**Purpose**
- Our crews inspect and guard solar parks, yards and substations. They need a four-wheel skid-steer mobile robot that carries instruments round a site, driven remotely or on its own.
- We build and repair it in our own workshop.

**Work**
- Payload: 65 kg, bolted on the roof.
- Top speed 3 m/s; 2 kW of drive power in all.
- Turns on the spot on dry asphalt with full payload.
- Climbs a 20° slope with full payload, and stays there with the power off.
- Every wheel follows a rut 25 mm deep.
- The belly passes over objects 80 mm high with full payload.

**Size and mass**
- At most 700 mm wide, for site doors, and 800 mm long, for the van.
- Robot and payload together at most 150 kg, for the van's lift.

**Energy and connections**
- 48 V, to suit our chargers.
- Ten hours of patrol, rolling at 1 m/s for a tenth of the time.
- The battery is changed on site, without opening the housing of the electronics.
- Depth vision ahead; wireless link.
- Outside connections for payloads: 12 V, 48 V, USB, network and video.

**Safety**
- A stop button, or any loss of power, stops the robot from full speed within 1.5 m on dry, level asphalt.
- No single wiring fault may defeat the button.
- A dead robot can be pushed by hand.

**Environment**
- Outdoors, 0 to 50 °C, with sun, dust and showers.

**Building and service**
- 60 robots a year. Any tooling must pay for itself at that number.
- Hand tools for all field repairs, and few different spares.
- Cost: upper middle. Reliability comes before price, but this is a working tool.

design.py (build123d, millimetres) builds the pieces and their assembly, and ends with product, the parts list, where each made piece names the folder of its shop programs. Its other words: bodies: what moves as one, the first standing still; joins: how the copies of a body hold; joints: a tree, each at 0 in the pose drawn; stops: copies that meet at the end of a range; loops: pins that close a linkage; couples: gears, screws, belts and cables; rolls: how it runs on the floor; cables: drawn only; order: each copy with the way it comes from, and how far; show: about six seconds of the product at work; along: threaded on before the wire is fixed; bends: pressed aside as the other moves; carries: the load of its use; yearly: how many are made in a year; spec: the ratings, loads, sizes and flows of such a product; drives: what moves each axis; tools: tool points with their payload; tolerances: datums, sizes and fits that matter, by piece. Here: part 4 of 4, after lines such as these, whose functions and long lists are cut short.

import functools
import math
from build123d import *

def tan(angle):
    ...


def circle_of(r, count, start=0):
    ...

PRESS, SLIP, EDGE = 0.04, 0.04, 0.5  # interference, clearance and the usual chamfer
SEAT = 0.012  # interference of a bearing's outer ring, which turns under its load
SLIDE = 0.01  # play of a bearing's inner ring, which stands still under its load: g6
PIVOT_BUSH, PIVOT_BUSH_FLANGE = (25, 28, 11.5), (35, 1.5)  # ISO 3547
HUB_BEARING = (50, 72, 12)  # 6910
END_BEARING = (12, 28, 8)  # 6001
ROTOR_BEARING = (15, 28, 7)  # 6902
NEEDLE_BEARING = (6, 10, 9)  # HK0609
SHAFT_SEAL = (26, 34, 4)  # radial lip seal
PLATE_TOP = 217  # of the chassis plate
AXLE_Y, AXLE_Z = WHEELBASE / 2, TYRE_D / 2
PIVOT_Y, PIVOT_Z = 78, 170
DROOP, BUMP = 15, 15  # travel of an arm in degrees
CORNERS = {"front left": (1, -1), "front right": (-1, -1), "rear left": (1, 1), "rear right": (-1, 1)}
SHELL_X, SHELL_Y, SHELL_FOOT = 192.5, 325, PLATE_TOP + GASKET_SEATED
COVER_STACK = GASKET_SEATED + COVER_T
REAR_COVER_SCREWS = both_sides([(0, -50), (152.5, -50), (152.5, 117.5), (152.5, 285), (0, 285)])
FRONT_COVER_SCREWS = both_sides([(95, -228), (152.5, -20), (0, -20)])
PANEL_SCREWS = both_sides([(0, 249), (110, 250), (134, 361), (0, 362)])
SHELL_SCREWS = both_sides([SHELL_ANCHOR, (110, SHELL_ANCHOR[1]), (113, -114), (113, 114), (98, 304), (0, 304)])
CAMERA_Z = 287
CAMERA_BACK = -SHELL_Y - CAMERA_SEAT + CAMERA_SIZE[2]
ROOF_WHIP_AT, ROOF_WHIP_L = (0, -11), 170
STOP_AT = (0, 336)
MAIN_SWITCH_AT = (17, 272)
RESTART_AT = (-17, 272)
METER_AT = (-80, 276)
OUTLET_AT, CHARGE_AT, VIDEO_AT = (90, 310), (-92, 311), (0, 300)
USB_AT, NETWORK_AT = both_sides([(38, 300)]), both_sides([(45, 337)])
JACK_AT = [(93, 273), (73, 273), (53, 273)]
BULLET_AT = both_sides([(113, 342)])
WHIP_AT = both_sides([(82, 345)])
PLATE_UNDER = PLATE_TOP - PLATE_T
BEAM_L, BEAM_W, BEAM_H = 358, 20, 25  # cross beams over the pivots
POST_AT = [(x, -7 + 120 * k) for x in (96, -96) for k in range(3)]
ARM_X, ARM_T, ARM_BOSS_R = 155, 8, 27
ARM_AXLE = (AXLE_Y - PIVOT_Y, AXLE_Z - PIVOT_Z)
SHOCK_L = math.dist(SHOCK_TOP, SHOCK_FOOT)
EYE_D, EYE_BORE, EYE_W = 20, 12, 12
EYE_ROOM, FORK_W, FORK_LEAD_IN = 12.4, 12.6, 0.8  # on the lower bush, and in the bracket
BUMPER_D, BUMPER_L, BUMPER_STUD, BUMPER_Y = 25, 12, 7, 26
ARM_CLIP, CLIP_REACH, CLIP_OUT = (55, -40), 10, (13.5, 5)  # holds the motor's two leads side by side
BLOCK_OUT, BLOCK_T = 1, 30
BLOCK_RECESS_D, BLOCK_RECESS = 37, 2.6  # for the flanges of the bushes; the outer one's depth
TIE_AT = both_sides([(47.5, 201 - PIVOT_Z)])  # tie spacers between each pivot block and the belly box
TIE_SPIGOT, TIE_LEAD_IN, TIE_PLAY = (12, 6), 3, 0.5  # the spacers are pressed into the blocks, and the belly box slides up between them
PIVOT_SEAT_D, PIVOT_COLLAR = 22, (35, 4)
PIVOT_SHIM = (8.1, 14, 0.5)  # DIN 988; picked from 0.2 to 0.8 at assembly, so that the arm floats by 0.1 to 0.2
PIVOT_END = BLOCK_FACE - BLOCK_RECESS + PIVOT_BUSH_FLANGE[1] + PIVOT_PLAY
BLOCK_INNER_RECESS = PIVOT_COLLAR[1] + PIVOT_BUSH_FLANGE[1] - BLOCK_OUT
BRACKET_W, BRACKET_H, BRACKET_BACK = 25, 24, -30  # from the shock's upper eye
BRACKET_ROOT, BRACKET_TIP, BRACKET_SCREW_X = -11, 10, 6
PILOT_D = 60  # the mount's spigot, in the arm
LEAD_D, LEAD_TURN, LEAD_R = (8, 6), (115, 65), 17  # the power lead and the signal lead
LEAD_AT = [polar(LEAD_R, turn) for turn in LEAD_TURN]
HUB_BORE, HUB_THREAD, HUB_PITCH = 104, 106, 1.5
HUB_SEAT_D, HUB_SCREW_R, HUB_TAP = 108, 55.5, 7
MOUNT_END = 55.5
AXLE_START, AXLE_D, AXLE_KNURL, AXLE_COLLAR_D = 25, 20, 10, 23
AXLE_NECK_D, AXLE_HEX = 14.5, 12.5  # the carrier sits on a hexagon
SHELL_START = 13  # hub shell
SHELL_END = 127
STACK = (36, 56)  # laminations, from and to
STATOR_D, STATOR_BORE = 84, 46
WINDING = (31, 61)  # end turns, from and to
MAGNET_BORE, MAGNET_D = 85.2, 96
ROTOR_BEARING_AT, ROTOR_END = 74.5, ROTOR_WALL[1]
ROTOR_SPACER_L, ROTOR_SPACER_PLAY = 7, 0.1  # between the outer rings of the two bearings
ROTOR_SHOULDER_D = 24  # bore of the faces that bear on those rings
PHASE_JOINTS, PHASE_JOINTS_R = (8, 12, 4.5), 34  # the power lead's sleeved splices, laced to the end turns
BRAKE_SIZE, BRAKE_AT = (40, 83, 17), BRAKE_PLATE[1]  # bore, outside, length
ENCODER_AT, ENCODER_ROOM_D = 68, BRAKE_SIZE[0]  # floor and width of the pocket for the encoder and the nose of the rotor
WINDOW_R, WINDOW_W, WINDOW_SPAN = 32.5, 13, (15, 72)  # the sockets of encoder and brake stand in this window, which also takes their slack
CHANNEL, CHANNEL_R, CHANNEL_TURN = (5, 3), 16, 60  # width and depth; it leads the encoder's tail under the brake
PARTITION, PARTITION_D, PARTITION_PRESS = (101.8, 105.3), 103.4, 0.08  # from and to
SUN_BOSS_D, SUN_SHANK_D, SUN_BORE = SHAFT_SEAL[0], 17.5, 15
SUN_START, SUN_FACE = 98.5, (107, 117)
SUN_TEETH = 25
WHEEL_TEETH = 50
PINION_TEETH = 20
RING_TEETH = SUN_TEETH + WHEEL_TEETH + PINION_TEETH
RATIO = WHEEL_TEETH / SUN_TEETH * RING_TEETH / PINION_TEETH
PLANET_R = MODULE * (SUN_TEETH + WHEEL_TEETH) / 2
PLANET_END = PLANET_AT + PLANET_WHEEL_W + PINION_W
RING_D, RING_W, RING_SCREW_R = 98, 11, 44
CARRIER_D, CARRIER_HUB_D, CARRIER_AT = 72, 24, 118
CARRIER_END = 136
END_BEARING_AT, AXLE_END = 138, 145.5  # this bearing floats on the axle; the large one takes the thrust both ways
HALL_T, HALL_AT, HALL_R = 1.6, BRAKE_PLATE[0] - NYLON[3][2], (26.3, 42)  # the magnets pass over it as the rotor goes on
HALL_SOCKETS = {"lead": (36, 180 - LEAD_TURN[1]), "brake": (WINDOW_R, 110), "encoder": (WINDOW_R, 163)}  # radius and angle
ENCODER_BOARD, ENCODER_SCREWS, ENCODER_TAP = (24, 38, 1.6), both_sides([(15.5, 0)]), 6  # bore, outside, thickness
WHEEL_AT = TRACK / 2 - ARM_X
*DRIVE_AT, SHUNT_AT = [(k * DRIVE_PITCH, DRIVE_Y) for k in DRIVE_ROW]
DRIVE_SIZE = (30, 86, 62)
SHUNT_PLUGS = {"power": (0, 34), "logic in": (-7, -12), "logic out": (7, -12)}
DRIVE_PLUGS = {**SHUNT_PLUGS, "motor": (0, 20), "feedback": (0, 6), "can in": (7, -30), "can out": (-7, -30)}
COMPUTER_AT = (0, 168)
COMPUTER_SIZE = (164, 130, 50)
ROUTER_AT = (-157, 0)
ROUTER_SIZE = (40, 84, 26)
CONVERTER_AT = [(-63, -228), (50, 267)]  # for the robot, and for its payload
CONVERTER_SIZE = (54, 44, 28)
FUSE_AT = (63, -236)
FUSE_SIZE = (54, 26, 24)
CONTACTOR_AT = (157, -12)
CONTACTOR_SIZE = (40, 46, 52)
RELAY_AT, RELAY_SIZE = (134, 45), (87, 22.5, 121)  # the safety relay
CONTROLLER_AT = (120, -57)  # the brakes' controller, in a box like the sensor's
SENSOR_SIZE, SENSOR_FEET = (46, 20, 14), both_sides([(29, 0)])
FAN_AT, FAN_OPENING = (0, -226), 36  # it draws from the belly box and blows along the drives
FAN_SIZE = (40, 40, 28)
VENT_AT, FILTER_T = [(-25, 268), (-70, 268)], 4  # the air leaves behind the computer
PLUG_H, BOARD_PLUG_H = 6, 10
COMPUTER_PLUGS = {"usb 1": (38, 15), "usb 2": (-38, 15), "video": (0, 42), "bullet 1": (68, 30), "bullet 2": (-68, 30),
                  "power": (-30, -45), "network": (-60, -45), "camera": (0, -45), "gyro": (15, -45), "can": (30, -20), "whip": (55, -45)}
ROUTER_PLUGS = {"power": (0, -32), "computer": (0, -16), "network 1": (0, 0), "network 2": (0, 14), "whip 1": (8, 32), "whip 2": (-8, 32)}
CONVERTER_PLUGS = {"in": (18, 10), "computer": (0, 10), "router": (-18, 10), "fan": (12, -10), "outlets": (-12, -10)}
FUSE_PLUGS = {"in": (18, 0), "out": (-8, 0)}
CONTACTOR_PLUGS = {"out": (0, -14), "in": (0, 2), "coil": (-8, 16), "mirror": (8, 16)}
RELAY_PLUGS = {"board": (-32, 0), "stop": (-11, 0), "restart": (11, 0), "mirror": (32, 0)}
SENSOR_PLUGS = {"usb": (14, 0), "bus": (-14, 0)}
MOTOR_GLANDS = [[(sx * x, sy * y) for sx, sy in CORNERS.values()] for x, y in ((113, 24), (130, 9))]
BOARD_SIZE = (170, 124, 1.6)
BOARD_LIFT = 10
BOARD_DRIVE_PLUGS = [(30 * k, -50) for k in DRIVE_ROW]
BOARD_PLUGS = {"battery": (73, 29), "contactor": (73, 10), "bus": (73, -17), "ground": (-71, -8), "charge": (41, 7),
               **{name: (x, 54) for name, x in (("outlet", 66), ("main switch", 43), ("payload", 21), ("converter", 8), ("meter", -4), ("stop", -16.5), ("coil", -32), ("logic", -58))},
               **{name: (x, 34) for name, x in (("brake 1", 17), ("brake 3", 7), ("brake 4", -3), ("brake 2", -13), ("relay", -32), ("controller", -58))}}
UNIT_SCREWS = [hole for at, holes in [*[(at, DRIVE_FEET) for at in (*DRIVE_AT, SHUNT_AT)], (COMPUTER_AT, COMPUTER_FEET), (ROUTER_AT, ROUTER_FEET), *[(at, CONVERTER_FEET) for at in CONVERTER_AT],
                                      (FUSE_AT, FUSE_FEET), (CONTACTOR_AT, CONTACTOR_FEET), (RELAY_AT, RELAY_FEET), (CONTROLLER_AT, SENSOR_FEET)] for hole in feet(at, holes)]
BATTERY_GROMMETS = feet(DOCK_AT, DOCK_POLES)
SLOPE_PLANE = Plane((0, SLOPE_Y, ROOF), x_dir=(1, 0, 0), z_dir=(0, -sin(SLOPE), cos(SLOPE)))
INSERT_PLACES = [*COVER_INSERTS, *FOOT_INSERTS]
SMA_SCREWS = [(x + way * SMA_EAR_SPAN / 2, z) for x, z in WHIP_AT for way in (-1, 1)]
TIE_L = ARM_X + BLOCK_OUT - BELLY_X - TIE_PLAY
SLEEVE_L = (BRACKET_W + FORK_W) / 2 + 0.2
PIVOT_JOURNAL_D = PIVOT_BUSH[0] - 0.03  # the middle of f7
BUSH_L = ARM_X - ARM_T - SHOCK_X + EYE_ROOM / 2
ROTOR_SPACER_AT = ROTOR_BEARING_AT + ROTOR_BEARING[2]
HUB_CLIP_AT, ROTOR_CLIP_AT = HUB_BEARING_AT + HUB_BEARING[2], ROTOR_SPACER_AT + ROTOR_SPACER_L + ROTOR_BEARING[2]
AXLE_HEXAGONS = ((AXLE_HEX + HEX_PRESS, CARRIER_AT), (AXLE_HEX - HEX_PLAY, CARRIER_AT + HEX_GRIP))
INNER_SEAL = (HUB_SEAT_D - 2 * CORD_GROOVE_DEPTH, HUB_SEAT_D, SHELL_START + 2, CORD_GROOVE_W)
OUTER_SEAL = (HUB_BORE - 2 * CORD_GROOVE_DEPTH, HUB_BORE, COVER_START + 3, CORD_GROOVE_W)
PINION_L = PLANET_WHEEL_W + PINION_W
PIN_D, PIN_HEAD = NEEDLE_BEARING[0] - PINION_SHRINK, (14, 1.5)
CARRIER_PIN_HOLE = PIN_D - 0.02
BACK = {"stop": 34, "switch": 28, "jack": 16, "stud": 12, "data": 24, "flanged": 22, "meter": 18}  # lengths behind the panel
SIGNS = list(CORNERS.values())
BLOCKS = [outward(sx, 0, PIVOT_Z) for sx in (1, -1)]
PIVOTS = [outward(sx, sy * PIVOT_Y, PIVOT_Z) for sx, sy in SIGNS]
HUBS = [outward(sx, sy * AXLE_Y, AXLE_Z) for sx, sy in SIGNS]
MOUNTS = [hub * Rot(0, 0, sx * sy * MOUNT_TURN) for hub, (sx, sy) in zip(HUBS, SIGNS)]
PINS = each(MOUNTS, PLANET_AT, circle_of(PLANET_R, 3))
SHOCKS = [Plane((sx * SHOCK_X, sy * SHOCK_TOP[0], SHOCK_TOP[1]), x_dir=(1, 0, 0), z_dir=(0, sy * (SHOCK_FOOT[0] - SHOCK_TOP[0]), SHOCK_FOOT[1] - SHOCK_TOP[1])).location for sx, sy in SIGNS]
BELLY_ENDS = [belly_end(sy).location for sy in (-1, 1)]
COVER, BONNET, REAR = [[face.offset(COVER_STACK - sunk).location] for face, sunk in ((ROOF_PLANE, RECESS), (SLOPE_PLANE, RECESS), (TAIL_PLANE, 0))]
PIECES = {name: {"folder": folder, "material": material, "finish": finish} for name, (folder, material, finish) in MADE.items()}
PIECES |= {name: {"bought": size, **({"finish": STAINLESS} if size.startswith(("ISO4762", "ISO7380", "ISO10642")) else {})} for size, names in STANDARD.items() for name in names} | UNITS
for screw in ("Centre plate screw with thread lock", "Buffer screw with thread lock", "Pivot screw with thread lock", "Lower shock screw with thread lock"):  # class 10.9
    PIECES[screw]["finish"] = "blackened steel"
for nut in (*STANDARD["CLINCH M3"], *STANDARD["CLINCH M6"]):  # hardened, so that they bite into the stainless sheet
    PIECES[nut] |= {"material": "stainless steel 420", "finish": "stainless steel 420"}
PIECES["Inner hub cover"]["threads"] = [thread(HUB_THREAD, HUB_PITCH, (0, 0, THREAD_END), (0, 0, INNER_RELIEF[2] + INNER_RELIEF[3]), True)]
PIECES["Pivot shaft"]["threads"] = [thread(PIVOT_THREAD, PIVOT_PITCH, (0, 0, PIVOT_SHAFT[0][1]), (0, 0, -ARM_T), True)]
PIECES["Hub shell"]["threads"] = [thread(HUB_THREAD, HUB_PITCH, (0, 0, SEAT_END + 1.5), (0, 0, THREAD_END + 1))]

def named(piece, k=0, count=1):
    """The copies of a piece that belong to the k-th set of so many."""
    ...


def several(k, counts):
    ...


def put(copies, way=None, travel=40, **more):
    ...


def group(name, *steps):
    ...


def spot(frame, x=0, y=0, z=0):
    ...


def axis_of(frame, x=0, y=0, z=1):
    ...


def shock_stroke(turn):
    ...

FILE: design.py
ON_ARM = {"Swing arm": 1, "Pivot shaft": 1, "Pivot nut with thread lock": 1, "Pivot shim": 1, "Pivot washer": 1, "Pivot screw with thread lock": 1, "Stop post": 1, "Stop post washer": 1,
          "Stop post screw with thread lock": 1, "Rubber buffer": 1, "Buffer screw with thread lock": 1, "Cable clip": 1, "Clip screw": 1, "Shock bush": 1, "Shock washer": 1, "Lower shock screw with thread lock": 1, "Motor mount": 1, "Mount screw with thread lock": 6,
          "Motor grommet": 1, "Signal grommet": 1, "Axle": 1, "Hub bearing inner": 1, "Hub circlip": 1, "Stator key": 1, "Stator": 1, "Stator winding": 1, "Brake plate": 1, "Stator screw with thread lock": 3,
          "Hall board": 1, "Hall board washer": 3, "Hall board screw with thread lock": 3, "Encoder head": 1, "Encoder screw with thread lock": 2, "Brake": 1, "Brake screw with thread lock": 3,
          "Rotor bearing inner": 2, "Rotor circlip": 1, "Planet carrier": 1, "Planet pin": 3, "Carrier circlip": 1, "End bearing inner": 1}
ON_ROTOR = {"Rotor cup": 1, "Encoder code ring": 1, "Rotor magnet ring": 1, "Brake disc": 1, "Rotor bearing outer": 2, "Rotor spacer": 1, "Sun hub": 1, "Sun gear": 1, "Sun screw with thread lock": 3}
ON_PLANET = {"Planet pinion": 1, "Planet wheel": 1, "Needle bearing": 2}
ON_WHEEL = {"Hub shell": 1, "Hub partition": 1, "Shaft seal": 1, "Inner hub cover": 1, "Outer hub cover": 1, "Hub bearing outer": 1, "Hub snap ring": 1, "End bearing outer": 1, "Inner O-ring": 1, "Outer O-ring": 1, "Hub screw with thread lock": 6,
            "Ring gear": 1, "Ring gear screw with thread lock": 6, "Ring gear dowel": 1, "Rim": 1, "Tyre": 1, "Tyre insert": 1, "Inner ring": 1, "Inner ring screw with thread lock": 6, "Wheel disc": 1, "Rim screw with thread lock": 6, "Disc screw with thread lock": 3, "Wheel bolt with thread lock": 6}
ABOVE, BELOW, BEHIND, AHEAD, ACROSS = (0, 0, 1), (0, 0, -1), (0, 1, 0), (0, -1, 0), [1, 0, 0]
RATED, PEAK = [round(0.95 * RATIO * torque) for torque in (2.1, 4.4)]  # N m at a wheel, from the motor's, less 5% in gears and seal
TOP_SPEED = 3000  # mm a second

bodies, joints, loops, couples, stops, bends, drives = {"chassis": ["Chassis plate-1"]}, [], [], [], [], [], []
joins = [[copy, f"{seat}-1", "press"] for seat, counts in {"Shell": {"Headed insert": len(INSERT_PLACES)}, "Belly box": {"Clinch nut": 4, "End plate nut": 8},
                                                          "Rear panel": {"Flange nut": 8}, "Chassis plate": {"Battery grommet": 2}}.items() for copy in several(0, counts)]
joins += [["Battery meter-1", "Rear panel-1", "snap"], ["Camera bezel-1", "Depth camera-1", "glue"]]
joins += [[copy, f"Pivot block-{side + 1}", "press"] for side in (0, 1) for copy in named("Tie spacer", side, 2)]

for k, (corner, (sx, sy)) in enumerate(CORNERS.items()):
    n, block = k + 1, f"Pivot block-{k % 2 + 1}"
    arm, wheel, rotor, shock, rod = [f"{corner} {link}" for link in ("arm", "wheel", "rotor", "shock", "shock rod")]
    bodies |= {arm: several(k, ON_ARM), wheel: several(k, ON_WHEEL), rotor: several(k, ON_ROTOR), shock: [f"Shock body-{n}"], rod: [f"Shock rod-{n}"]}
    joints += [  # the rod's range is that of the low setting, as drawn
        {"name": arm, "type": "hinge", "on": "chassis", "moves": arm, "at": spot(PIVOTS[k], z=PIVOT_END / 2), "axis": [sy, 0, 0], "range": [-DROOP, BUMP], "holds_by": [f"Shock body-{n}", f"Shock rod-{n}"]},
        {"name": wheel, "type": "hinge", "on": arm, "moves": wheel, "at": spot(HUBS[k], z=WHEEL_AT), "axis": ACROSS},
        {"name": rotor, "type": "hinge", "on": arm, "moves": rotor, "at": spot(HUBS[k], z=ROTOR_SPACER_AT + ROTOR_SPACER_L / 2), "axis": ACROSS},
        {"name": shock, "type": "hinge", "on": "chassis", "moves": shock, "at": spot(SHOCKS[k]), "axis": ACROSS},
        {"name": rod, "type": "slide", "on": shock, "moves": rod, "at": spot(SHOCKS[k], z=SHOCK_L / 2), "axis": axis_of(SHOCKS[k]), "range": [round(shock_stroke(BUMP) - 0.5, 1), round(shock_stroke(-DROOP) + 0.5, 1)]},
    ]
    loops.append({"between": [rod, arm], "at": spot(SHOCKS[k], z=SHOCK_L), "axis": ACROSS})
    stops += [{"joint": arm, "at": end, "between": [f"Rubber buffer-{n}", f"Centre plate-{k % 2 + 1}"]} for end in (-DROOP, BUMP)]
    bends.append([f"Bump buffer-{n}", f"Stop post-{n}"])
    drives.append({"joint": wheel, "by": [f"Stator-{n}", f"Rotor magnet ring-{n}"], "rated": RATED, "peak": PEAK, "speed": round(math.degrees(TOP_SPEED / AXLE_Z)), "brake": True})
    for p in range(3):
        planet, m = f"{corner} planet {p + 1}", 3 * k + p + 1
        bodies[planet] = several(m - 1, ON_PLANET)
        joints.append({"name": planet, "type": "hinge", "on": arm, "moves": planet, "at": spot(PINS[m - 1], z=PINION_L / 2), "axis": ACROSS})
        couples.append({"follows": planet, "drive": wheel, "ratio": RING_TEETH / PINION_TEETH, "between": [f"Planet pinion-{m}", f"Ring gear-{n}"]})
        joins += [[f"Planet pin-{m}", f"Planet carrier-{n}", "press"], *[[copy, f"Planet pinion-{m}", "press"] for copy in (f"Planet wheel-{m}", *named("Needle bearing", m - 1, 2))]]
    couples.append({"follows": rotor, "drive": f"{corner} planet 1", "ratio": -WHEEL_TEETH / SUN_TEETH, "between": [f"Sun gear-{n}", f"Planet wheel-{3 * k + 1}"]})
    # Bearing rings in the hub's aluminium, which grows with heat, also get retaining compound; only the press is listed
    joins += [[f"{a}-{n}", f"{b}-{n}", how] for a, b, how in (
        ("Bracket dowel", "Shock bracket", "press"), ("Ring gear dowel", "Outer hub cover", "press"), ("Rubber buffer", "Stop post", "press"), ("Axle", "Motor mount", "press"),
        ("Motor grommet", "Motor mount", "press"), ("Signal grommet", "Motor mount", "press"), ("Hub partition", "Hub shell", "press"), ("Shaft seal", "Hub partition", "press"),
        ("Hub bearing outer", "Inner hub cover", "press"), ("Planet carrier", "Axle", "press"),
        ("Rotor magnet ring", "Rotor cup", "glue"), ("Encoder code ring", "Rotor cup", "glue"), ("Sun gear", "Sun hub", "press"), ("End bearing outer", "Outer hub cover", "press"))]
    joins.append([f"Block dowel-{n}", block, "press"])
    joins += [[copy, seat, "press"] for piece, seat in (("Pivot bush", block), ("Rotor bearing outer", f"Rotor cup-{n}")) for copy in named(piece, k, 2)]


def motor_steps(k):
    """The stator comes with its power lead, which is drawn through the mount as the stator goes on. The signal lead is plugged into the Hall board on the bench, and drawn through in the same way.
    Encoder and brake are plugged in from above, in the plate's window; the brake is held over it meanwhile, on 40 of slack. The brake is released while the rotor goes in, so that its disc finds the hexagon.
    Three pins in the timing holes hold the greased planets while the carrier slides on, and the rotor is rocked until the sun meshes; only then is the carrier pressed home."""
    corner, out, inward, radial = list(CORNERS)[k], axis_of(HUBS[k]), axis_of(HUBS[k], z=-1), axis_of(MOUNTS[k], 1, 0, 0)
    mine = lambda piece, count=1: named(piece, k, count)
    (inner_bearing, outer_bearing), planets = zip(mine("Rotor bearing outer", 2), mine("Rotor bearing inner", 2)), []
    for m in range(3 * k, 3 * k + 3):
        first, second = named("Needle bearing", m, 2)
        planets += [group(f"planet {m + 1}", put(named("Planet pinion", m)), put(named("Planet wheel", m), inward), put([first], inward), put([second], out), put(named("Planet pin", m), inward)),
                    put([f"@planet {m + 1}"], inward)]
    return group(
        f"{corner} motor", put(mine("Motor mount")), put(mine("Axle"), out), put(mine("Motor grommet") + mine("Signal grommet"), inward),
        group(f"{corner} inner cover", put(mine("Inner hub cover")), put(mine("Hub bearing outer") + mine("Hub bearing inner"), out), put(mine("Hub snap ring"), out), put(mine("Inner O-ring"), out)),
        put([f"@{corner} inner cover"], out, 160), put(mine("Hub circlip"), out, 140), put(mine("Stator key"), radial), put(mine("Stator") + mine("Stator winding"), out, 130),
        group(f"{corner} brake plate", put(mine("Brake plate")), put(mine("Hall board washer", 3), inward), put(mine("Hall board"), inward), put(mine("Hall board screw with thread lock", 3), inward)),
        put([f"@{corner} brake plate"], out, 100), put(mine("Stator screw with thread lock", 3), out, 110), put(mine("Encoder head"), out, 90), put(mine("Encoder screw with thread lock", 2), out, 90),
        put(mine("Brake") + mine("Brake disc"), out, 90), put(mine("Brake screw with thread lock", 3), out, 90),
        group(f"{corner} rotor", put(mine("Rotor cup")), put(mine("Encoder code ring"), inward), put(mine("Rotor magnet ring"), inward),
              put(list(inner_bearing), out), put(mine("Rotor spacer"), out), put(list(outer_bearing), out)),
        put([f"@{corner} rotor"], out, 120), put(mine("Rotor circlip"), out, 70),
        group(f"{corner} sun", put(mine("Sun hub")), put(mine("Sun gear"), out)), put([f"@{corner} sun"], out, 70), put(mine("Sun screw with thread lock", 3), out, 70),
        group(f"{corner} partition", put(mine("Hub partition")), put(mine("Shaft seal"), inward)),
        group(f"{corner} hub shell", put(mine("Hub shell")), put([f"@{corner} partition"], out)), put([f"@{corner} hub shell"], out, 150),
        group(f"{corner} carrier", put(mine("Planet carrier")), *planets), put([f"@{corner} carrier"], out, 60), put(mine("Carrier circlip"), out),
        group(f"{corner} outer cover", put(mine("Outer hub cover")), put(mine("End bearing outer") + mine("End bearing inner"), inward), put(mine("Ring gear dowel"), inward),
              put(mine("Ring gear"), inward), put(mine("Ring gear screw with thread lock", 6), inward), put(mine("Outer O-ring"), inward)),
        put([f"@{corner} outer cover"], out, 50), put(mine("Hub screw with thread lock", 6), out))


def wheel_steps(k):
    corner, out, inward = list(CORNERS)[k], axis_of(HUBS[k]), axis_of(HUBS[k], z=-1)
    return [motor_steps(k), put([f"@{corner} motor"], out), put(named("Mount screw with thread lock", k, 6), inward, 25),
            group(f"{corner} tyre", put(named("Rim", k)), put(named("Tyre insert", k), out, 150), put(named("Tyre", k), out, 150), put(named("Inner ring", k), inward),
                  put(named("Inner ring screw with thread lock", k, 6), inward), put(named("Wheel disc", k), out), put(named("Rim screw with thread lock", k, 6), out)),
            put([f"@{corner} tyre"], out, 160), put(named("Wheel bolt with thread lock", k, 6) + named("Disc screw with thread lock", k, 3), out)]


def side_steps(side):
    out, inward, steps = axis_of(BLOCKS[side]), axis_of(BLOCKS[side], z=-1), []
    for k in (side, side + 2):
        inner, outer = named("Pivot bush", k, 2)
        steps += [put(named("Block dowel", k), ABOVE), put([inner], inward), put([outer], out), put(named("Bump buffer", k), path=[[0, 0, BUMPER_STUD + 2], [40 * out[0], 0, 0]]),
                  group(f"arm {k + 1}", put(named("Swing arm", k)), put(named("Pivot shaft", k), out), put(named("Pivot nut with thread lock", k), inward), put(named("Stop post", k), out),
                        put(named("Stop post washer", k), inward), put(named("Stop post screw with thread lock", k), inward), put(named("Rubber buffer", k), out),
                        put(named("Buffer screw with thread lock", k), out), put(named("Cable clip", k), inward), put(named("Clip screw", k), inward)),
                  put([f"@arm {k + 1}"], inward, 50), put(named("Pivot shim", k), out), put(named("Pivot washer", k), out), put(named("Pivot screw with thread lock", k), out),
                  put(named("Pivot cap", k), out), put(named("Pivot cap screw", k, 4), out)]
    return [group(f"side {side + 1}", put(named("Pivot block", side)), put(named("Tie spacer", side, 2), inward), *steps,
                  put(named("Centre plate", side), out), put(named("Centre plate screw with thread lock", side, 2), out)), put([f"@side {side + 1}"], BELOW, 150)]


def bracket_steps(k):
    return [group(f"bracket {k + 1}", put(named("Shock bracket", k)), put(named("Bracket dowel", k), ABOVE)), put([f"@bracket {k + 1}"], BELOW), put(named("Bracket screw", k, 2), ABOVE, 60)]


def shock_steps(k):
    """The ride height is set at the lower screw, which is free ahead of the wheel. A worn shock comes off with its bracket, whose screws go in from above."""
    inward = axis_of(HUBS[k], z=-1)
    return [group(f"shock {k + 1}", put(named("Shock body", k) + named("Shock rod", k)), put(named("Shock bush", k), axis_of(HUBS[k]))),
            put([f"@shock {k + 1}"], path=[axis_of(SHOCKS[k], z=24), axis_of(HUBS[k], z=-40)]), put(named("Shock sleeve", k), inward), put(named("Upper shock screw with thread lock", k), inward),
            put(named("Shock washer", k), inward), put(named("Lower shock screw with thread lock", k), inward)]


def all_of(**counts):
    return several(0, {piece.replace("_", " "): count for piece, count in counts.items()})


SLOPE_UP = list(SLOPE_PLANE.z_dir)
insert_ways = [(ABOVE, len(REAR_COVER_SCREWS)), (SLOPE_UP, len(FRONT_COVER_SCREWS)), (BEHIND, len(PANEL_SCREWS)), (BELOW, len(SHELL_SCREWS))]
inserts = iter(named("Headed insert", 0, len(INSERT_PLACES)))
cover_washers = named("Cover washer", 0, len(FRONT_COVER_SCREWS) + len(PANEL_SCREWS))
order = [
    put(all_of(Chassis_plate=1)), put(all_of(Cross_beam=2), ABOVE), *[step for k in range(4) for step in bracket_steps(k)],
    *side_steps(0), put(["Beam bolt-1", "Beam bolt-3"], ABOVE, 60), *side_steps(1), put(["Beam bolt-2", "Beam bolt-4"], ABOVE, 60),
    put(all_of(Signal_gland=4), BELOW, 90), put(all_of(Cable_gland=4), BELOW, 90), put(all_of(Battery_grommet=2), ABOVE), *[step for k in range(4) for step in wheel_steps(k)], *[step for k in range(4) for step in shock_steps(k)],
    put(all_of(Payload_post=6), ABOVE), put(all_of(Post_screw_with_thread_lock=6), BELOW),
    put(all_of(Battery_plug=1), BELOW), put(all_of(Battery_plug_screw=2), ABOVE),
    put(all_of(Servo_drive=4, Shunt_regulator=1, Computer=1, Router=1, Converter=2, Main_fuse=1, Contactor=1, Safety_relay=1, Brake_controller=1, Inertial_sensor=1, CAN_adapter=1, Air_filter=2, Board_pillar=4), ABOVE, 200),
    put(all_of(Unit_screw=len(UNIT_SCREWS), Sensor_screw=4, Filter_screw=4), ABOVE, 200), put(all_of(Power_board=1), ABOVE, 200), put(all_of(Power_board_screw=4), ABOVE, 200),
    group("belly", put(all_of(Belly_box=1)), put(named("Clinch nut", 0, 2), (-1, 0, 0)), put(named("Clinch nut", 1, 2), (1, 0, 0)),
          *[put(named("End plate nut", k, 4), axis_of(end, z=-1), 20) for k, end in enumerate(BELLY_ENDS)],
          *[put([rail], path=[[-sx * 30, 0, 0], [0, 0, 100]]) for rail, sx in zip(all_of(Battery_rail=2), (1, -1))], put(all_of(Rail_screw_with_thread_lock=4), BELOW)),
    put(["@belly"], BELOW, 230), *[put(named("Tie bolt", side, 2), axis_of(BLOCKS[side]), 100) for side in (0, 1)],
    group("shell", put(all_of(Shell=1)), *[put([next(inserts) for _ in range(count)], way) for way, count in insert_ways], put(all_of(Foot_gasket=1), BELOW)),
    put(["@shell"], ABOVE, 200), put(all_of(Slide_washer=len(SHELL_SCREWS)), BELOW, 20), put(all_of(Shell_screw=len(SHELL_SCREWS)), BELOW, 20),
    group("camera", put(all_of(Depth_camera=1, Camera_window=3)), put(all_of(Camera_bezel=1), AHEAD), put(all_of(Bezel_gasket=1), AHEAD), put(all_of(Camera_bracket=1), BELOW), put(all_of(Camera_screw=2), BELOW)),
    put(["@camera"], path=[[0, 9, 0], [0, 0, 10], [0, 49, 0], [0, 0, 190]]), put(all_of(Camera_bracket_screw_with_thread_lock=2), ABOVE, 180),
    put(["Air filter-3"], ABOVE, 180), put(all_of(Fan=1), ABOVE, 180), put(all_of(Fan_screw=2), ABOVE, 180),
    group("rear panel", put(all_of(Rear_panel=1)), put(all_of(Flange_nut=8), AHEAD),
          put(all_of(Emergency_stop_button=1, Main_switch=1, Restart_button=1, Power_jack=3, USB_socket=2, Video_socket=1, Network_socket=2, Battery_outlet=1, Charging_socket=1, Battery_meter=1), BEHIND, 50), put(all_of(Flange_screw=8), BEHIND),
          put(all_of(Bullet_antenna=2), BEHIND), put(all_of(Stop_button_nut=1, Switch_nut=2, Jack_nut=3, Socket_nut=5, Antenna_nut=2), AHEAD, 50),
          put(all_of(Antenna_socket=2), AHEAD, 50), put(all_of(Antenna_screw_with_thread_lock=len(SMA_SCREWS)), BEHIND),
          put(all_of(Rear_antenna=2), BEHIND), put(all_of(Panel_gasket=1), AHEAD, 50)),
    put(["@rear panel"], BEHIND, 60), put(cover_washers[len(FRONT_COVER_SCREWS):], BEHIND), put(all_of(Panel_screw=6), BEHIND),
    put(all_of(Front_gasket=1), SLOPE_UP), put(all_of(Front_cover=1), SLOPE_UP), put(cover_washers[:len(FRONT_COVER_SCREWS)], SLOPE_UP), put(all_of(Front_cover_screw=5), SLOPE_UP), put(all_of(Rear_gasket=1), ABOVE),
    group("rear cover", put(all_of(Rear_cover=1)), put(["Antenna O-ring-1"], ABOVE), put(all_of(Roof_antenna=1), ABOVE), put(["Antenna nut-3"], BELOW)), put(["@rear cover"], ABOVE),
    put(all_of(Roof_washer=8, Payload_sealing_washer=6), ABOVE), put(all_of(Rear_cover_screw=8, Payload_screw_with_thread_lock=6), ABOVE),
    put(all_of(Battery=1), BEHIND, 580), put(all_of(Battery_screw=2), BELOW),
    *[put(copies, axis_of(end)) for k, end in enumerate(BELLY_ENDS) for copies in (named("Belly end plate", k), named("End plate screw with thread lock", k, 4))],
]


def cable(d, colour, points, on=()):
    """A cable through points, whose corners are rounded to three and a half diameters. on: the bodies of its first points."""
    points = [Vector(*p) for p in points]
    body = lambda k: on[k] if k < len(on) else "chassis"
    through = [(body(0), points[0], points[1] - points[0])]
    for k in range(1, len(points) - 1):
        before, after = (points[k] - points[k - 1]).normalized(), (points[k + 1] - points[k]).normalized()
        reach = max(3.5 * d * tan(before.get_angle(after) / 2), d)
        through += [(body(k), points[k] - before * reach, before), (body(k), points[k] + after * reach, after)]
    through.append((body(len(points) - 1), points[-1], points[-1] - points[-2]))
    return {"d": d, "finish": f"{colour} rubber", "through": [[name, [round(v, 2) for v in at], [round(v, 3) for v in way.normalized()]] for name, at, way in through]}


def plugs_of(at, size, plugs, foot=PLATE_TOP):
    return {name: (at[0] + x, at[1] + y, foot + size[2] + PLUG_H) for name, (x, y) in plugs.items()}


def arch(a, b, height, *via):
    """Up from one plug, across at a height, and down onto another."""
    return [a, *[(x, y, height) for x, y, *_ in (a, *via, b)], b]


def to_panel(a, at, kind, *via):
    """Up from a plug, and from the front into a part on the rear panel."""
    x, z = at
    return [a, *[(p[0], p[1], z) for p in (a, *via)], *([(x, 278, z)] if abs(x - (via or [a])[-1][0]) > 0.1 else []), (x, SHELL_Y + COVER_STACK - BACK[kind], z)]


def down_to_panel(d, colour, a, at, kind, height, *via):
    """Over the computer, then down to a part in the panel."""
    x, z = at
    return cable(d, colour, [a, *[(p[0], p[1], height) for p in (a, *via, (x, 245))], (x, 280, z), (x, SHELL_Y + COVER_STACK - BACK[kind], z)])


drive, shunt = [plugs_of(at, DRIVE_SIZE, DRIVE_PLUGS) for at in DRIVE_AT], plugs_of(SHUNT_AT, DRIVE_SIZE, SHUNT_PLUGS)
logic_chain = [drive[1], drive[3], shunt, drive[2], drive[0]]
computer, router = plugs_of(COMPUTER_AT, COMPUTER_SIZE, COMPUTER_PLUGS), plugs_of(ROUTER_AT, ROUTER_SIZE, ROUTER_PLUGS)
converter, payload = [plugs_of(at, CONVERTER_SIZE, CONVERTER_PLUGS) for at in CONVERTER_AT]
fuse, contactor = plugs_of(FUSE_AT, FUSE_SIZE, FUSE_PLUGS), plugs_of(CONTACTOR_AT, CONTACTOR_SIZE, CONTACTOR_PLUGS)
gyro, adapter = [plugs_of((0, sy * PIVOT_Y), SENSOR_SIZE, SENSOR_PLUGS, PLATE_TOP + BEAM_H) for sy in (-1, 1)]
relay, controller = plugs_of(RELAY_AT, RELAY_SIZE, RELAY_PLUGS), plugs_of(CONTROLLER_AT, SENSOR_SIZE, SENSOR_PLUGS)
BOARD_TOP = PLATE_TOP + BOARD_LIFT + BOARD_SIZE[2] + BOARD_PLUG_H
board = {name: (x, y, BOARD_TOP) for name, (x, y) in BOARD_PLUGS.items()}
minus, plus = [(x, y, PLATE_UNDER) for x, y in BATTERY_GROMMETS]


def motor_leads(k):
    """The power lead (three phases of 1.5 mm2 and the thermistor's pair, screened) and the signal lead (seven cores of 0.14 mm2 and the brake's pair).
    Both are clipped to the arm and loop under the pivot. At the drive the brake's pair leaves the signal lead for the power board."""
    (sx, sy), arm, leads = SIGNS[k], f"{list(CORNERS)[k]} arm", []
    beside_arm = lambda out, along, up: (sx * (ARM_X - ARM_T - out), sy * (PIVOT_Y + along), PIVOT_Z + up)
    for n, (plug, stand_off, height) in enumerate(((drive[k]["motor"], 32, 328), (drive[k]["feedback"], 24, 346))):
        (gx, gy), height, far = MOTOR_GLANDS[n][k], height + 9 * (k // 2), (sx == sy) == bool(n)
        clip = lambda along: beside_arm(CLIP_OUT[n], ARM_CLIP[0] + along, ARM_CLIP[1] + CLIP_REACH)
        points = [*[spot(MOUNTS[k], *LEAD_AT[n], z) for z in (MOUNT_END, -ARM_T - stand_off)], beside_arm(stand_off, 104, -25 if far else -40), clip(15), clip(-14),
                  (gx, sy * (PIVOT_Y - 10), 140), (gx, gy, 140), (gx, gy, height), *([(sx * 60, gy, height)] if sy > 0 else []), (*plug[:2], height), plug]
        leads.append(cable(LEAD_D[n], "black", points, [arm] * 5))
    x, y, z = drive[k]["feedback"]
    return [*leads, cable(2.5, "yellow", arch((x + sx * 4.5, y, z), board[f"brake {k + 1}"], 321, (x + sx * 12, y + 30)))]


def hub_tails(k):
    """Inside a hub: the phases to their splices, the signal cores to the Hall board, and the plugged tails of encoder and brake."""
    arm, (power, signal) = [f"{list(CORNERS)[k]} arm"] * 6, LEAD_TURN
    at = lambda r, turn, z, aside=0: spot(MOUNTS[k] * Rot(0, 0, turn), r, aside, z)
    splice, under, over = WINDING[1] + PHASE_JOINTS[2] / 2, HALL_AT - HALL_T - 1, HALL_AT + 1.2
    brake, encoder = [180 - HALL_SOCKETS[name][1] for name in ("brake", "encoder")]
    phases = [[at(r, power, z, aside) for r, z in ((LEAD_R, MOUNT_END - 2), (LEAD_R, splice), (PHASE_JOINTS_R - PHASE_JOINTS[0] / 2, splice))] for aside in (-2.5, 0, 2.5)]
    tails = [[at(LEAD_R, signal, MOUNT_END - 2), at(LEAD_R, signal, under), at(HALL_SOCKETS["lead"][0] - 3, signal, under)],
             [at(CHANNEL_R, CHANNEL_TURN, ENCODER_AT + ENCODER_BOARD[2]), at(ENCODER_ROOM_D / 2 - 0.5, CHANNEL_TURN, BRAKE_AT - 1.6), at(WINDOW_R - 1, CHANNEL_TURN, BRAKE_AT - 1.8), at(WINDOW_R, encoder + 4, over + 1)],
             [at(WINDOW_R + 4.5, brake - 3, BRAKE_AT), at(WINDOW_R + 5.5, brake - 20, over + 1.5), at(WINDOW_R + 4, encoder + 12, over), at(WINDOW_R - 4.5, encoder + 12, over), at(WINDOW_R, brake - 5, over)]]
    return [*[cable(2.4, "red", points, arm) for points in phases], *[cable(d, "yellow", points, arm) for d, points in zip((1.8, 1.5, 1), tails)]]


# Rails
#   48 V battery, 60 A: pack, its plug, main fuse, power board, contactor, bus; 10 mm2 to the board. Drawing the pack out isolates it.
#   48 V bus: five 25 A fuses to the four servo drives (11.7 A rated, limited to 15 A each) and the shunt regulator; 2.5 mm2. The shunt burns what the motors return while the pack takes no charge.
#   48 V control, 5 A: its fuse, one pole of the main switch; it feeds the first converter, the logic of drives and shunt, the meter, the safety relay and the brakes' controller (4.6 A at most).
#   48 V outlet, 5 A: a 7.5 A fuse of its own, and the main switch's second pole.
#   Charging, 10 A: socket, its fuse on the power board, main fuse, pack.
#   Brake release, 1.4 A: from the charging lead, by a 3 A fuse and the main switch's third pole. Held past "off", the switch opens all four brakes with the drives dead, so that the robot can be
#   pushed: on the pack or, if that is flat or out, on any 48 V source in the charging socket.
#   12 V, 10 A, from the first converter: computer, router and fan. 5 V, by USB from the computer: camera, inertial sensor, CAN adapter.
#   12 V payload, 10 A, which the second converter limits: three jacks. That converter has its own 5 A fuse, and the control rail enables it.
# Each stator and its thermistor reach their servo drive by the power lead, Hall board and encoder by the signal lead; the drive gives the sensors 5 V, and cuts its current back above 110 C in the winding.
# The leads end in ferrules on terminal plugs, so that they draw out through their glands. The drives share one CAN bus, from the adapter.
# Two contacts of the stop button feed the two channels of the safety relay, which watches them for shorts. It resets only when the restart button is let go and the contactor's mirror contact is closed.
# Its three outputs feed the contactor's coil, the drives' safe-torque-off inputs and the brakes: pressing the button, or any loss of power, opens all three. The computer stays on.
# Brakes and contactor have clamps of 37 V on the power board, so that they drop at once. The drives' brake outputs enable the brakes' controller, so the brakes are closed and draw nothing at a standstill.
# Once the button is pulled out its third contact fills the bus through a resistor, in four seconds, and the restart button closes the contactor again.
cables = [
    *[lead for k in range(4) for lead in (*motor_leads(k), *hub_tails(k))],
    cable(6, "red", arch(plus, fuse["in"], 282)),
    cable(6, "black", arch(minus, board["ground"], 330, (-20, -110))),
    cable(6, "red", arch(fuse["out"], board["battery"], 316, (82, -40))),
    cable(6, "red", arch(board["contactor"], contactor["in"], 304, (126, 2))),
    cable(6, "red", arch(contactor["out"], board["bus"], 304, (116, -38))),
    *[cable(5, "red", arch((*at, BOARD_TOP), plugs["power"], 308)) for at, plugs in zip(BOARD_DRIVE_PLUGS, [*drive, shunt])],
    cable(3, "white", arch(board["logic"], logic_chain[0]["logic in"], 314, (-84, -60))),
    *[cable(3, "white", arch(a["logic out"], b["logic in"], 298)) for a, b in zip(logic_chain, logic_chain[1:])],
    cable(3, "blue", arch(adapter["bus"], drive[0]["can in"], 314, (4, -100), (8, -168))),
    *[cable(3, "blue", arch(drive[a]["can out"], drive[b]["can in"], 298)) for a, b in ((0, 2), (2, 3), (3, 1))],
    cable(3, "black", arch(board["coil"], contactor["coil"], 288, (-16, 43), (84, 40), (96, 14), (132, 17))),
    cable(5, "white", arch(board["relay"], relay["board"], 366)),
    cable(3, "white", arch(board["controller"], controller["bus"], 272, (-40, 20), (40, -25))),
    cable(3, "black", arch(relay["mirror"], contactor["mirror"], 360)),
    down_to_panel(4, "yellow", relay["stop"], STOP_AT, "stop", 362, (30, 150)),
    down_to_panel(3, "green", relay["restart"], RESTART_AT, "switch", 356, (60, 70), (RESTART_AT[0], 200)),
    cable(3.5, "red", arch(board["converter"], converter["in"], 292, (13, 36), (-12, -62), (-57, -92), (-57, -190))),
    cable(3.5, "red", arch(board["payload"], payload["in"], 281, (22, 225))),
    cable(3, "yellow", to_panel(board["stop"], (STOP_AT[0] - 5, STOP_AT[1] - 4), "stop")),
    down_to_panel(5, "red", board["main switch"], MAIN_SWITCH_AT, "switch", 290, (MAIN_SWITCH_AT[0], 150)),
    down_to_panel(2.5, "red", board["meter"], METER_AT, "meter", 290, (-52, 150)),
    cable(3, "red", to_panel(board["outlet"], OUTLET_AT, "flanged", (60, 150), (74, 235))),
    cable(4, "red", to_panel(board["charge"], CHARGE_AT, "flanged", (33, 85), (-74, 150), (-74, 235))),
    cable(3.5, "orange", arch(converter["computer"], computer["power"], 300, (-96, -195), (-96, -90), (-70, -20))),
    cable(3, "orange", arch(converter["router"], router["power"], 296, (-98, -130))),
    *[cable(1.8, colour, [(x, y + aside, z) for x, y, z in arch(converter["fan"], (FAN_AT[0] - 19, FAN_AT[1], PLATE_TOP + FILTER_T + FAN_SIZE[2]), 268)]) for colour, aside in (("orange", -1.2), ("black", 1.2))],
    cable(4, "orange", to_panel(payload["outlets"], JACK_AT[2], "jack")),
    *[cable(2.8, "orange", [(a[0], y, a[1]) for y in (SHELL_Y + COVER_STACK - BACK["jack"], 300)] + [(b[0], y, b[1]) for y in (300, SHELL_Y + COVER_STACK - BACK["jack"])]) for a, b in zip(JACK_AT, JACK_AT[1:])],
    cable(4, "black", [computer["camera"], (0, 123, 324), (0, -200, 324), (0, -245, CAMERA_Z), (0, CAMERA_BACK, CAMERA_Z)]),
    cable(3, "grey", arch(computer["gyro"], gyro["usb"], 300)),
    cable(3, "grey", arch(computer["can"], adapter["usb"], 286)),
    cable(4, "blue", arch(computer["network"], router["computer"], 306, (-80, 50), (-135, 26))),
    *[cable(4, "grey", to_panel(computer[f"usb {k + 1}"], at, "data")) for k, at in enumerate(USB_AT)],
    cable(5, "black", to_panel(computer["video"], VIDEO_AT, "data")),
    *[down_to_panel(4, "blue", router[f"network {k + 1}"], at, "data", 342, (-60, 60)) for k, at in enumerate(NETWORK_AT)],
    *[cable(2.5, "black", to_panel(router[f"whip {k + 1}"], at, "stud", (-60, 75), (0.9 * at[0], 235))) for k, at in enumerate(WHIP_AT)],
    *[cable(2.5, "black", to_panel(computer[f"bullet {k + 1}"], at, "stud", (0.65 * at[0], 250))) for k, at in enumerate(BULLET_AT)],
    cable(2.5, "black", [computer["whip"], (*computer["whip"][:2], 350), (*ROOF_WHIP_AT, 350), spot(COVER[0], *ROOF_WHIP_AT, -BACK["stud"])]),
]


def seats(band, *rounds, at=(0, 0), **more):
    """Round seats, each as diameter and station, that are held closer than the rest."""
    return [{"at": [*[round(v, 3) for v in at], z], "d": round(d, 3), "size": band, **more} for d, z in rounds]


def faces(band, *points):
    """Plane faces, each by a point on it, that are held to plus or minus so much."""
    return [{"at": [round(v, 3) for v in at], "place": band} for at in points]


def gland_of(groove):
    return groove[0], groove[2] + groove[3] / 2


IN_LINE = {"position": 0.04}
CLOSE_SIZES = {
    "Axle": [*seats("js5", (AXLE_D + PRESS, AXLE_START + 5), (ROTOR_BEARING[0] - SLIDE, ROTOR_CLIP_AT - 5), (END_BEARING[0] - SLIDE, AXLE_END - 5)),
             *faces(0.015, *[(0, flats / 2, start + 3) for flats, start in AXLE_HEXAGONS])],
    "Motor mount": [*seats("js6", (HUB_BEARING[0] - SLIDE, HUB_CLIP_AT - 5)), *seats("JS7", (AXLE_D, MOUNT_END - 5)), *seats("js7", (STATOR_BORE - SLIP, STACK[0] + 1)),
                    *seats("js8", (PILOT_D - 0.1, -ARM_T / 2))],
    "Inner hub cover": [*seats("JS7", (HUB_BEARING[1] - 2 * SEAT, HUB_CLIP_AT - 5)), *seats("js7", (HUB_SEAT_D - SLIP, SHELL_START + 1.4), **IN_LINE), *seats("js8", gland_of(INNER_SEAL))],
    "Hub shell": seats("H7", (HUB_SEAT_D, SHELL_START + 4), (PARTITION_D, PARTITION[0] + 2), (HUB_BORE, SHELL_END - 4), **IN_LINE),
    "Hub partition": [*seats("js7", (PARTITION_D + PARTITION_PRESS, PARTITION[0] + 2)), *seats("H8", (SHAFT_SEAL[1], PARTITION[0] + 2), **IN_LINE)],

    "Outer hub cover": [*seats("JS7", (END_BEARING[1] - SEAT, END_BEARING_AT + 4), **IN_LINE), *seats("H7", (RING_D, PLANET_END - 4), **IN_LINE), *seats("js7", (HUB_BORE - SLIP, SHELL_END - 1.5)),
                        *seats("js8", gland_of(OUTER_SEAL))],
    "Ring gear": seats("js7", (RING_D - SLIP, RING_W / 2)),
    "Rotor cup": [*seats("JS7", (ROTOR_BEARING[1] - SEAT, ROTOR_CLIP_AT - 5)), *seats("JS7", (MAGNET_D + 0.05, STACK[1]), **IN_LINE)],
    "Rotor spacer": faces(0.05, (ROTOR_SHOULDER_D / 2 + 1, 0, ROTOR_SPACER_L)),
    "Sun hub": [*seats("JS7", (SUN_SHANK_D, SUN_FACE[0] - 3)), *seats("js7", (ROTOR_BEARING[1] - SLIP, ROTOR_END - 1)), *seats("h8", (SUN_BOSS_D, SUN_FACE[0] - 3), ra=0.4, **IN_LINE)],
    "Sun gear": seats("js6", (SUN_SHANK_D + PRESS, SUN_FACE[0] - 3)),
    "Planet carrier": [*[seat for at in circle_of(PLANET_R, 3) for seat in seats("JS6", (CARRIER_PIN_HOLE, CARRIER_END - 4), at=at, **IN_LINE)], *faces(0.012, (0, AXLE_HEX / 2, CARRIER_AT + 3))],
    "Planet pin": seats("js5", (PIN_D, PINION_L)),
    "Planet pinion": seats("JS6", (NEEDLE_BEARING[1] - SEAT, PINION_L / 2)),
    "Pivot block": [*[seat for way in (1, -1) for seat in seats("H7", (PIVOT_BUSH[1], BLOCK_T / 2), at=(way * PIVOT_Y, 0))], *[seat for at in TIE_AT for seat in seats("H7", (TIE_SPIGOT[0], 3), at=at)],
                    *faces(0.05, *[(way * (PIVOT_Y + BLOCK_RECESS_D / 2 - 1), 0, z) for way in (1, -1) for z in (BLOCK_INNER_RECESS, BLOCK_T - BLOCK_RECESS)])],
    "Pivot shaft": [*seats("js7", (PIVOT_JOURNAL_D, PIVOT_END / 2), ra=0.4), *seats("js9", (PIVOT_SEAT_D - SLIP, -3)),
                    *faces(0.05, (PIVOT_COLLAR[0] / 2 - 2, 0, PIVOT_COLLAR[1]), (PIVOT_JOURNAL_D / 2 - 2, 0, PIVOT_END - PIVOT_SHIM[2]))],
    "Tie spacer": seats("js7", (TIE_SPIGOT[0] + PRESS, TIE_L + 3)),
    "Swing arm": [*seats("H8", (PIVOT_SEAT_D, 0)), *seats("H8", (PILOT_D, 0), at=ARM_AXLE)],
    "Shock bracket": [{"at": [-(BRACKET_W + FORK_W) / 4, 0, 0], "d": EYE_BORE, "size": "H8"}, *faces(0.05, *[(way * FORK_W / 2, BRACKET_ROOT + 2, 0) for way in (1, -1)])],
    "Shock sleeve": [*seats("js8", (EYE_BORE - SLIP, SLEEVE_L / 2)), *faces(0.05, (EYE_BORE / 2 - 1.5, 0, SLEEVE_L))],
    "Shock bush": [*seats("js8", (EYE_BORE - SLIP, BUSH_L - 5)), *faces(0.05, (EYE_BORE / 2 - 1, 0, BUSH_L), (EYE_BORE / 2 + 1, 0, BUSH_L - EYE_ROOM))],
}
tolerances = {name: {"general": "ISO 2768-mK", "features": features} for name, features in CLOSE_SIZES.items()}

LEFT, RIGHT = [[f"{end} {side} wheel" for end in ("front", "rear")] for side in ("left", "right")]
product = {
    "name": "Summit XL four-wheel skid-steer mobile robot",
    "yearly": 60,
    "pieces": PIECES,
    "bodies": bodies,
    "joins": joins,
    "tolerances": tolerances,
    "joints": joints,
    "loops": loops,
    "couples": couples,
    "stops": stops,
    "bends": bends,
    "drives": drives,
    "rolls": {"along": list(AHEAD), "wheels": [[f"{corner} wheel", f"Tyre-{k + 1}"] for k, corner in enumerate(CORNERS)]},
    "tools": [{"on": "Rear cover-1", "at": spot(COVER[0], y=POST_AT[1][1]), "payload_kg": 65}],
    "carries": [{"on": ["Rear cover-1"], "newtons": 640}],
    "cables": cables,
    "order": order,
    "show": [
        {"move": {"roll": 600}, "seconds": 1.8},
        {"move": {"front left arm": 10, "rear right arm": 10}, "seconds": 0.6},
        {"move": {"front left arm": 0, "rear right arm": 0, "front right arm": 10, "rear left arm": 10}, "seconds": 0.6},
        {"move": {"front right arm": 0, "rear left arm": 0}, "seconds": 0.5},
        {"move": {**dict.fromkeys(LEFT, 270), **dict.fromkeys(RIGHT, -270)}, "seconds": 1.4},
        {"move": {"roll": 0}, "seconds": 1.6},
    ],
    # The width is over the tyres, without the wheel bolts. The watts are those of the four motors at full power. Standing watch takes 66 W (computer, router and camera 47, drives' logic 14,
    # contactor and safety relay 5) and rolling at 1 m/s 127 W, which the pack gives for 5.7 hours. The ten hours are a patrol that rolls for a tenth of its time, at 72 W
    "spec": {"size": [614, 720, None], "grams": 65000, "volts": 48, "watts": 2000, "run_hours": 10, "use": "vehicle, outdoor", "celsius": [0, 50]},
}
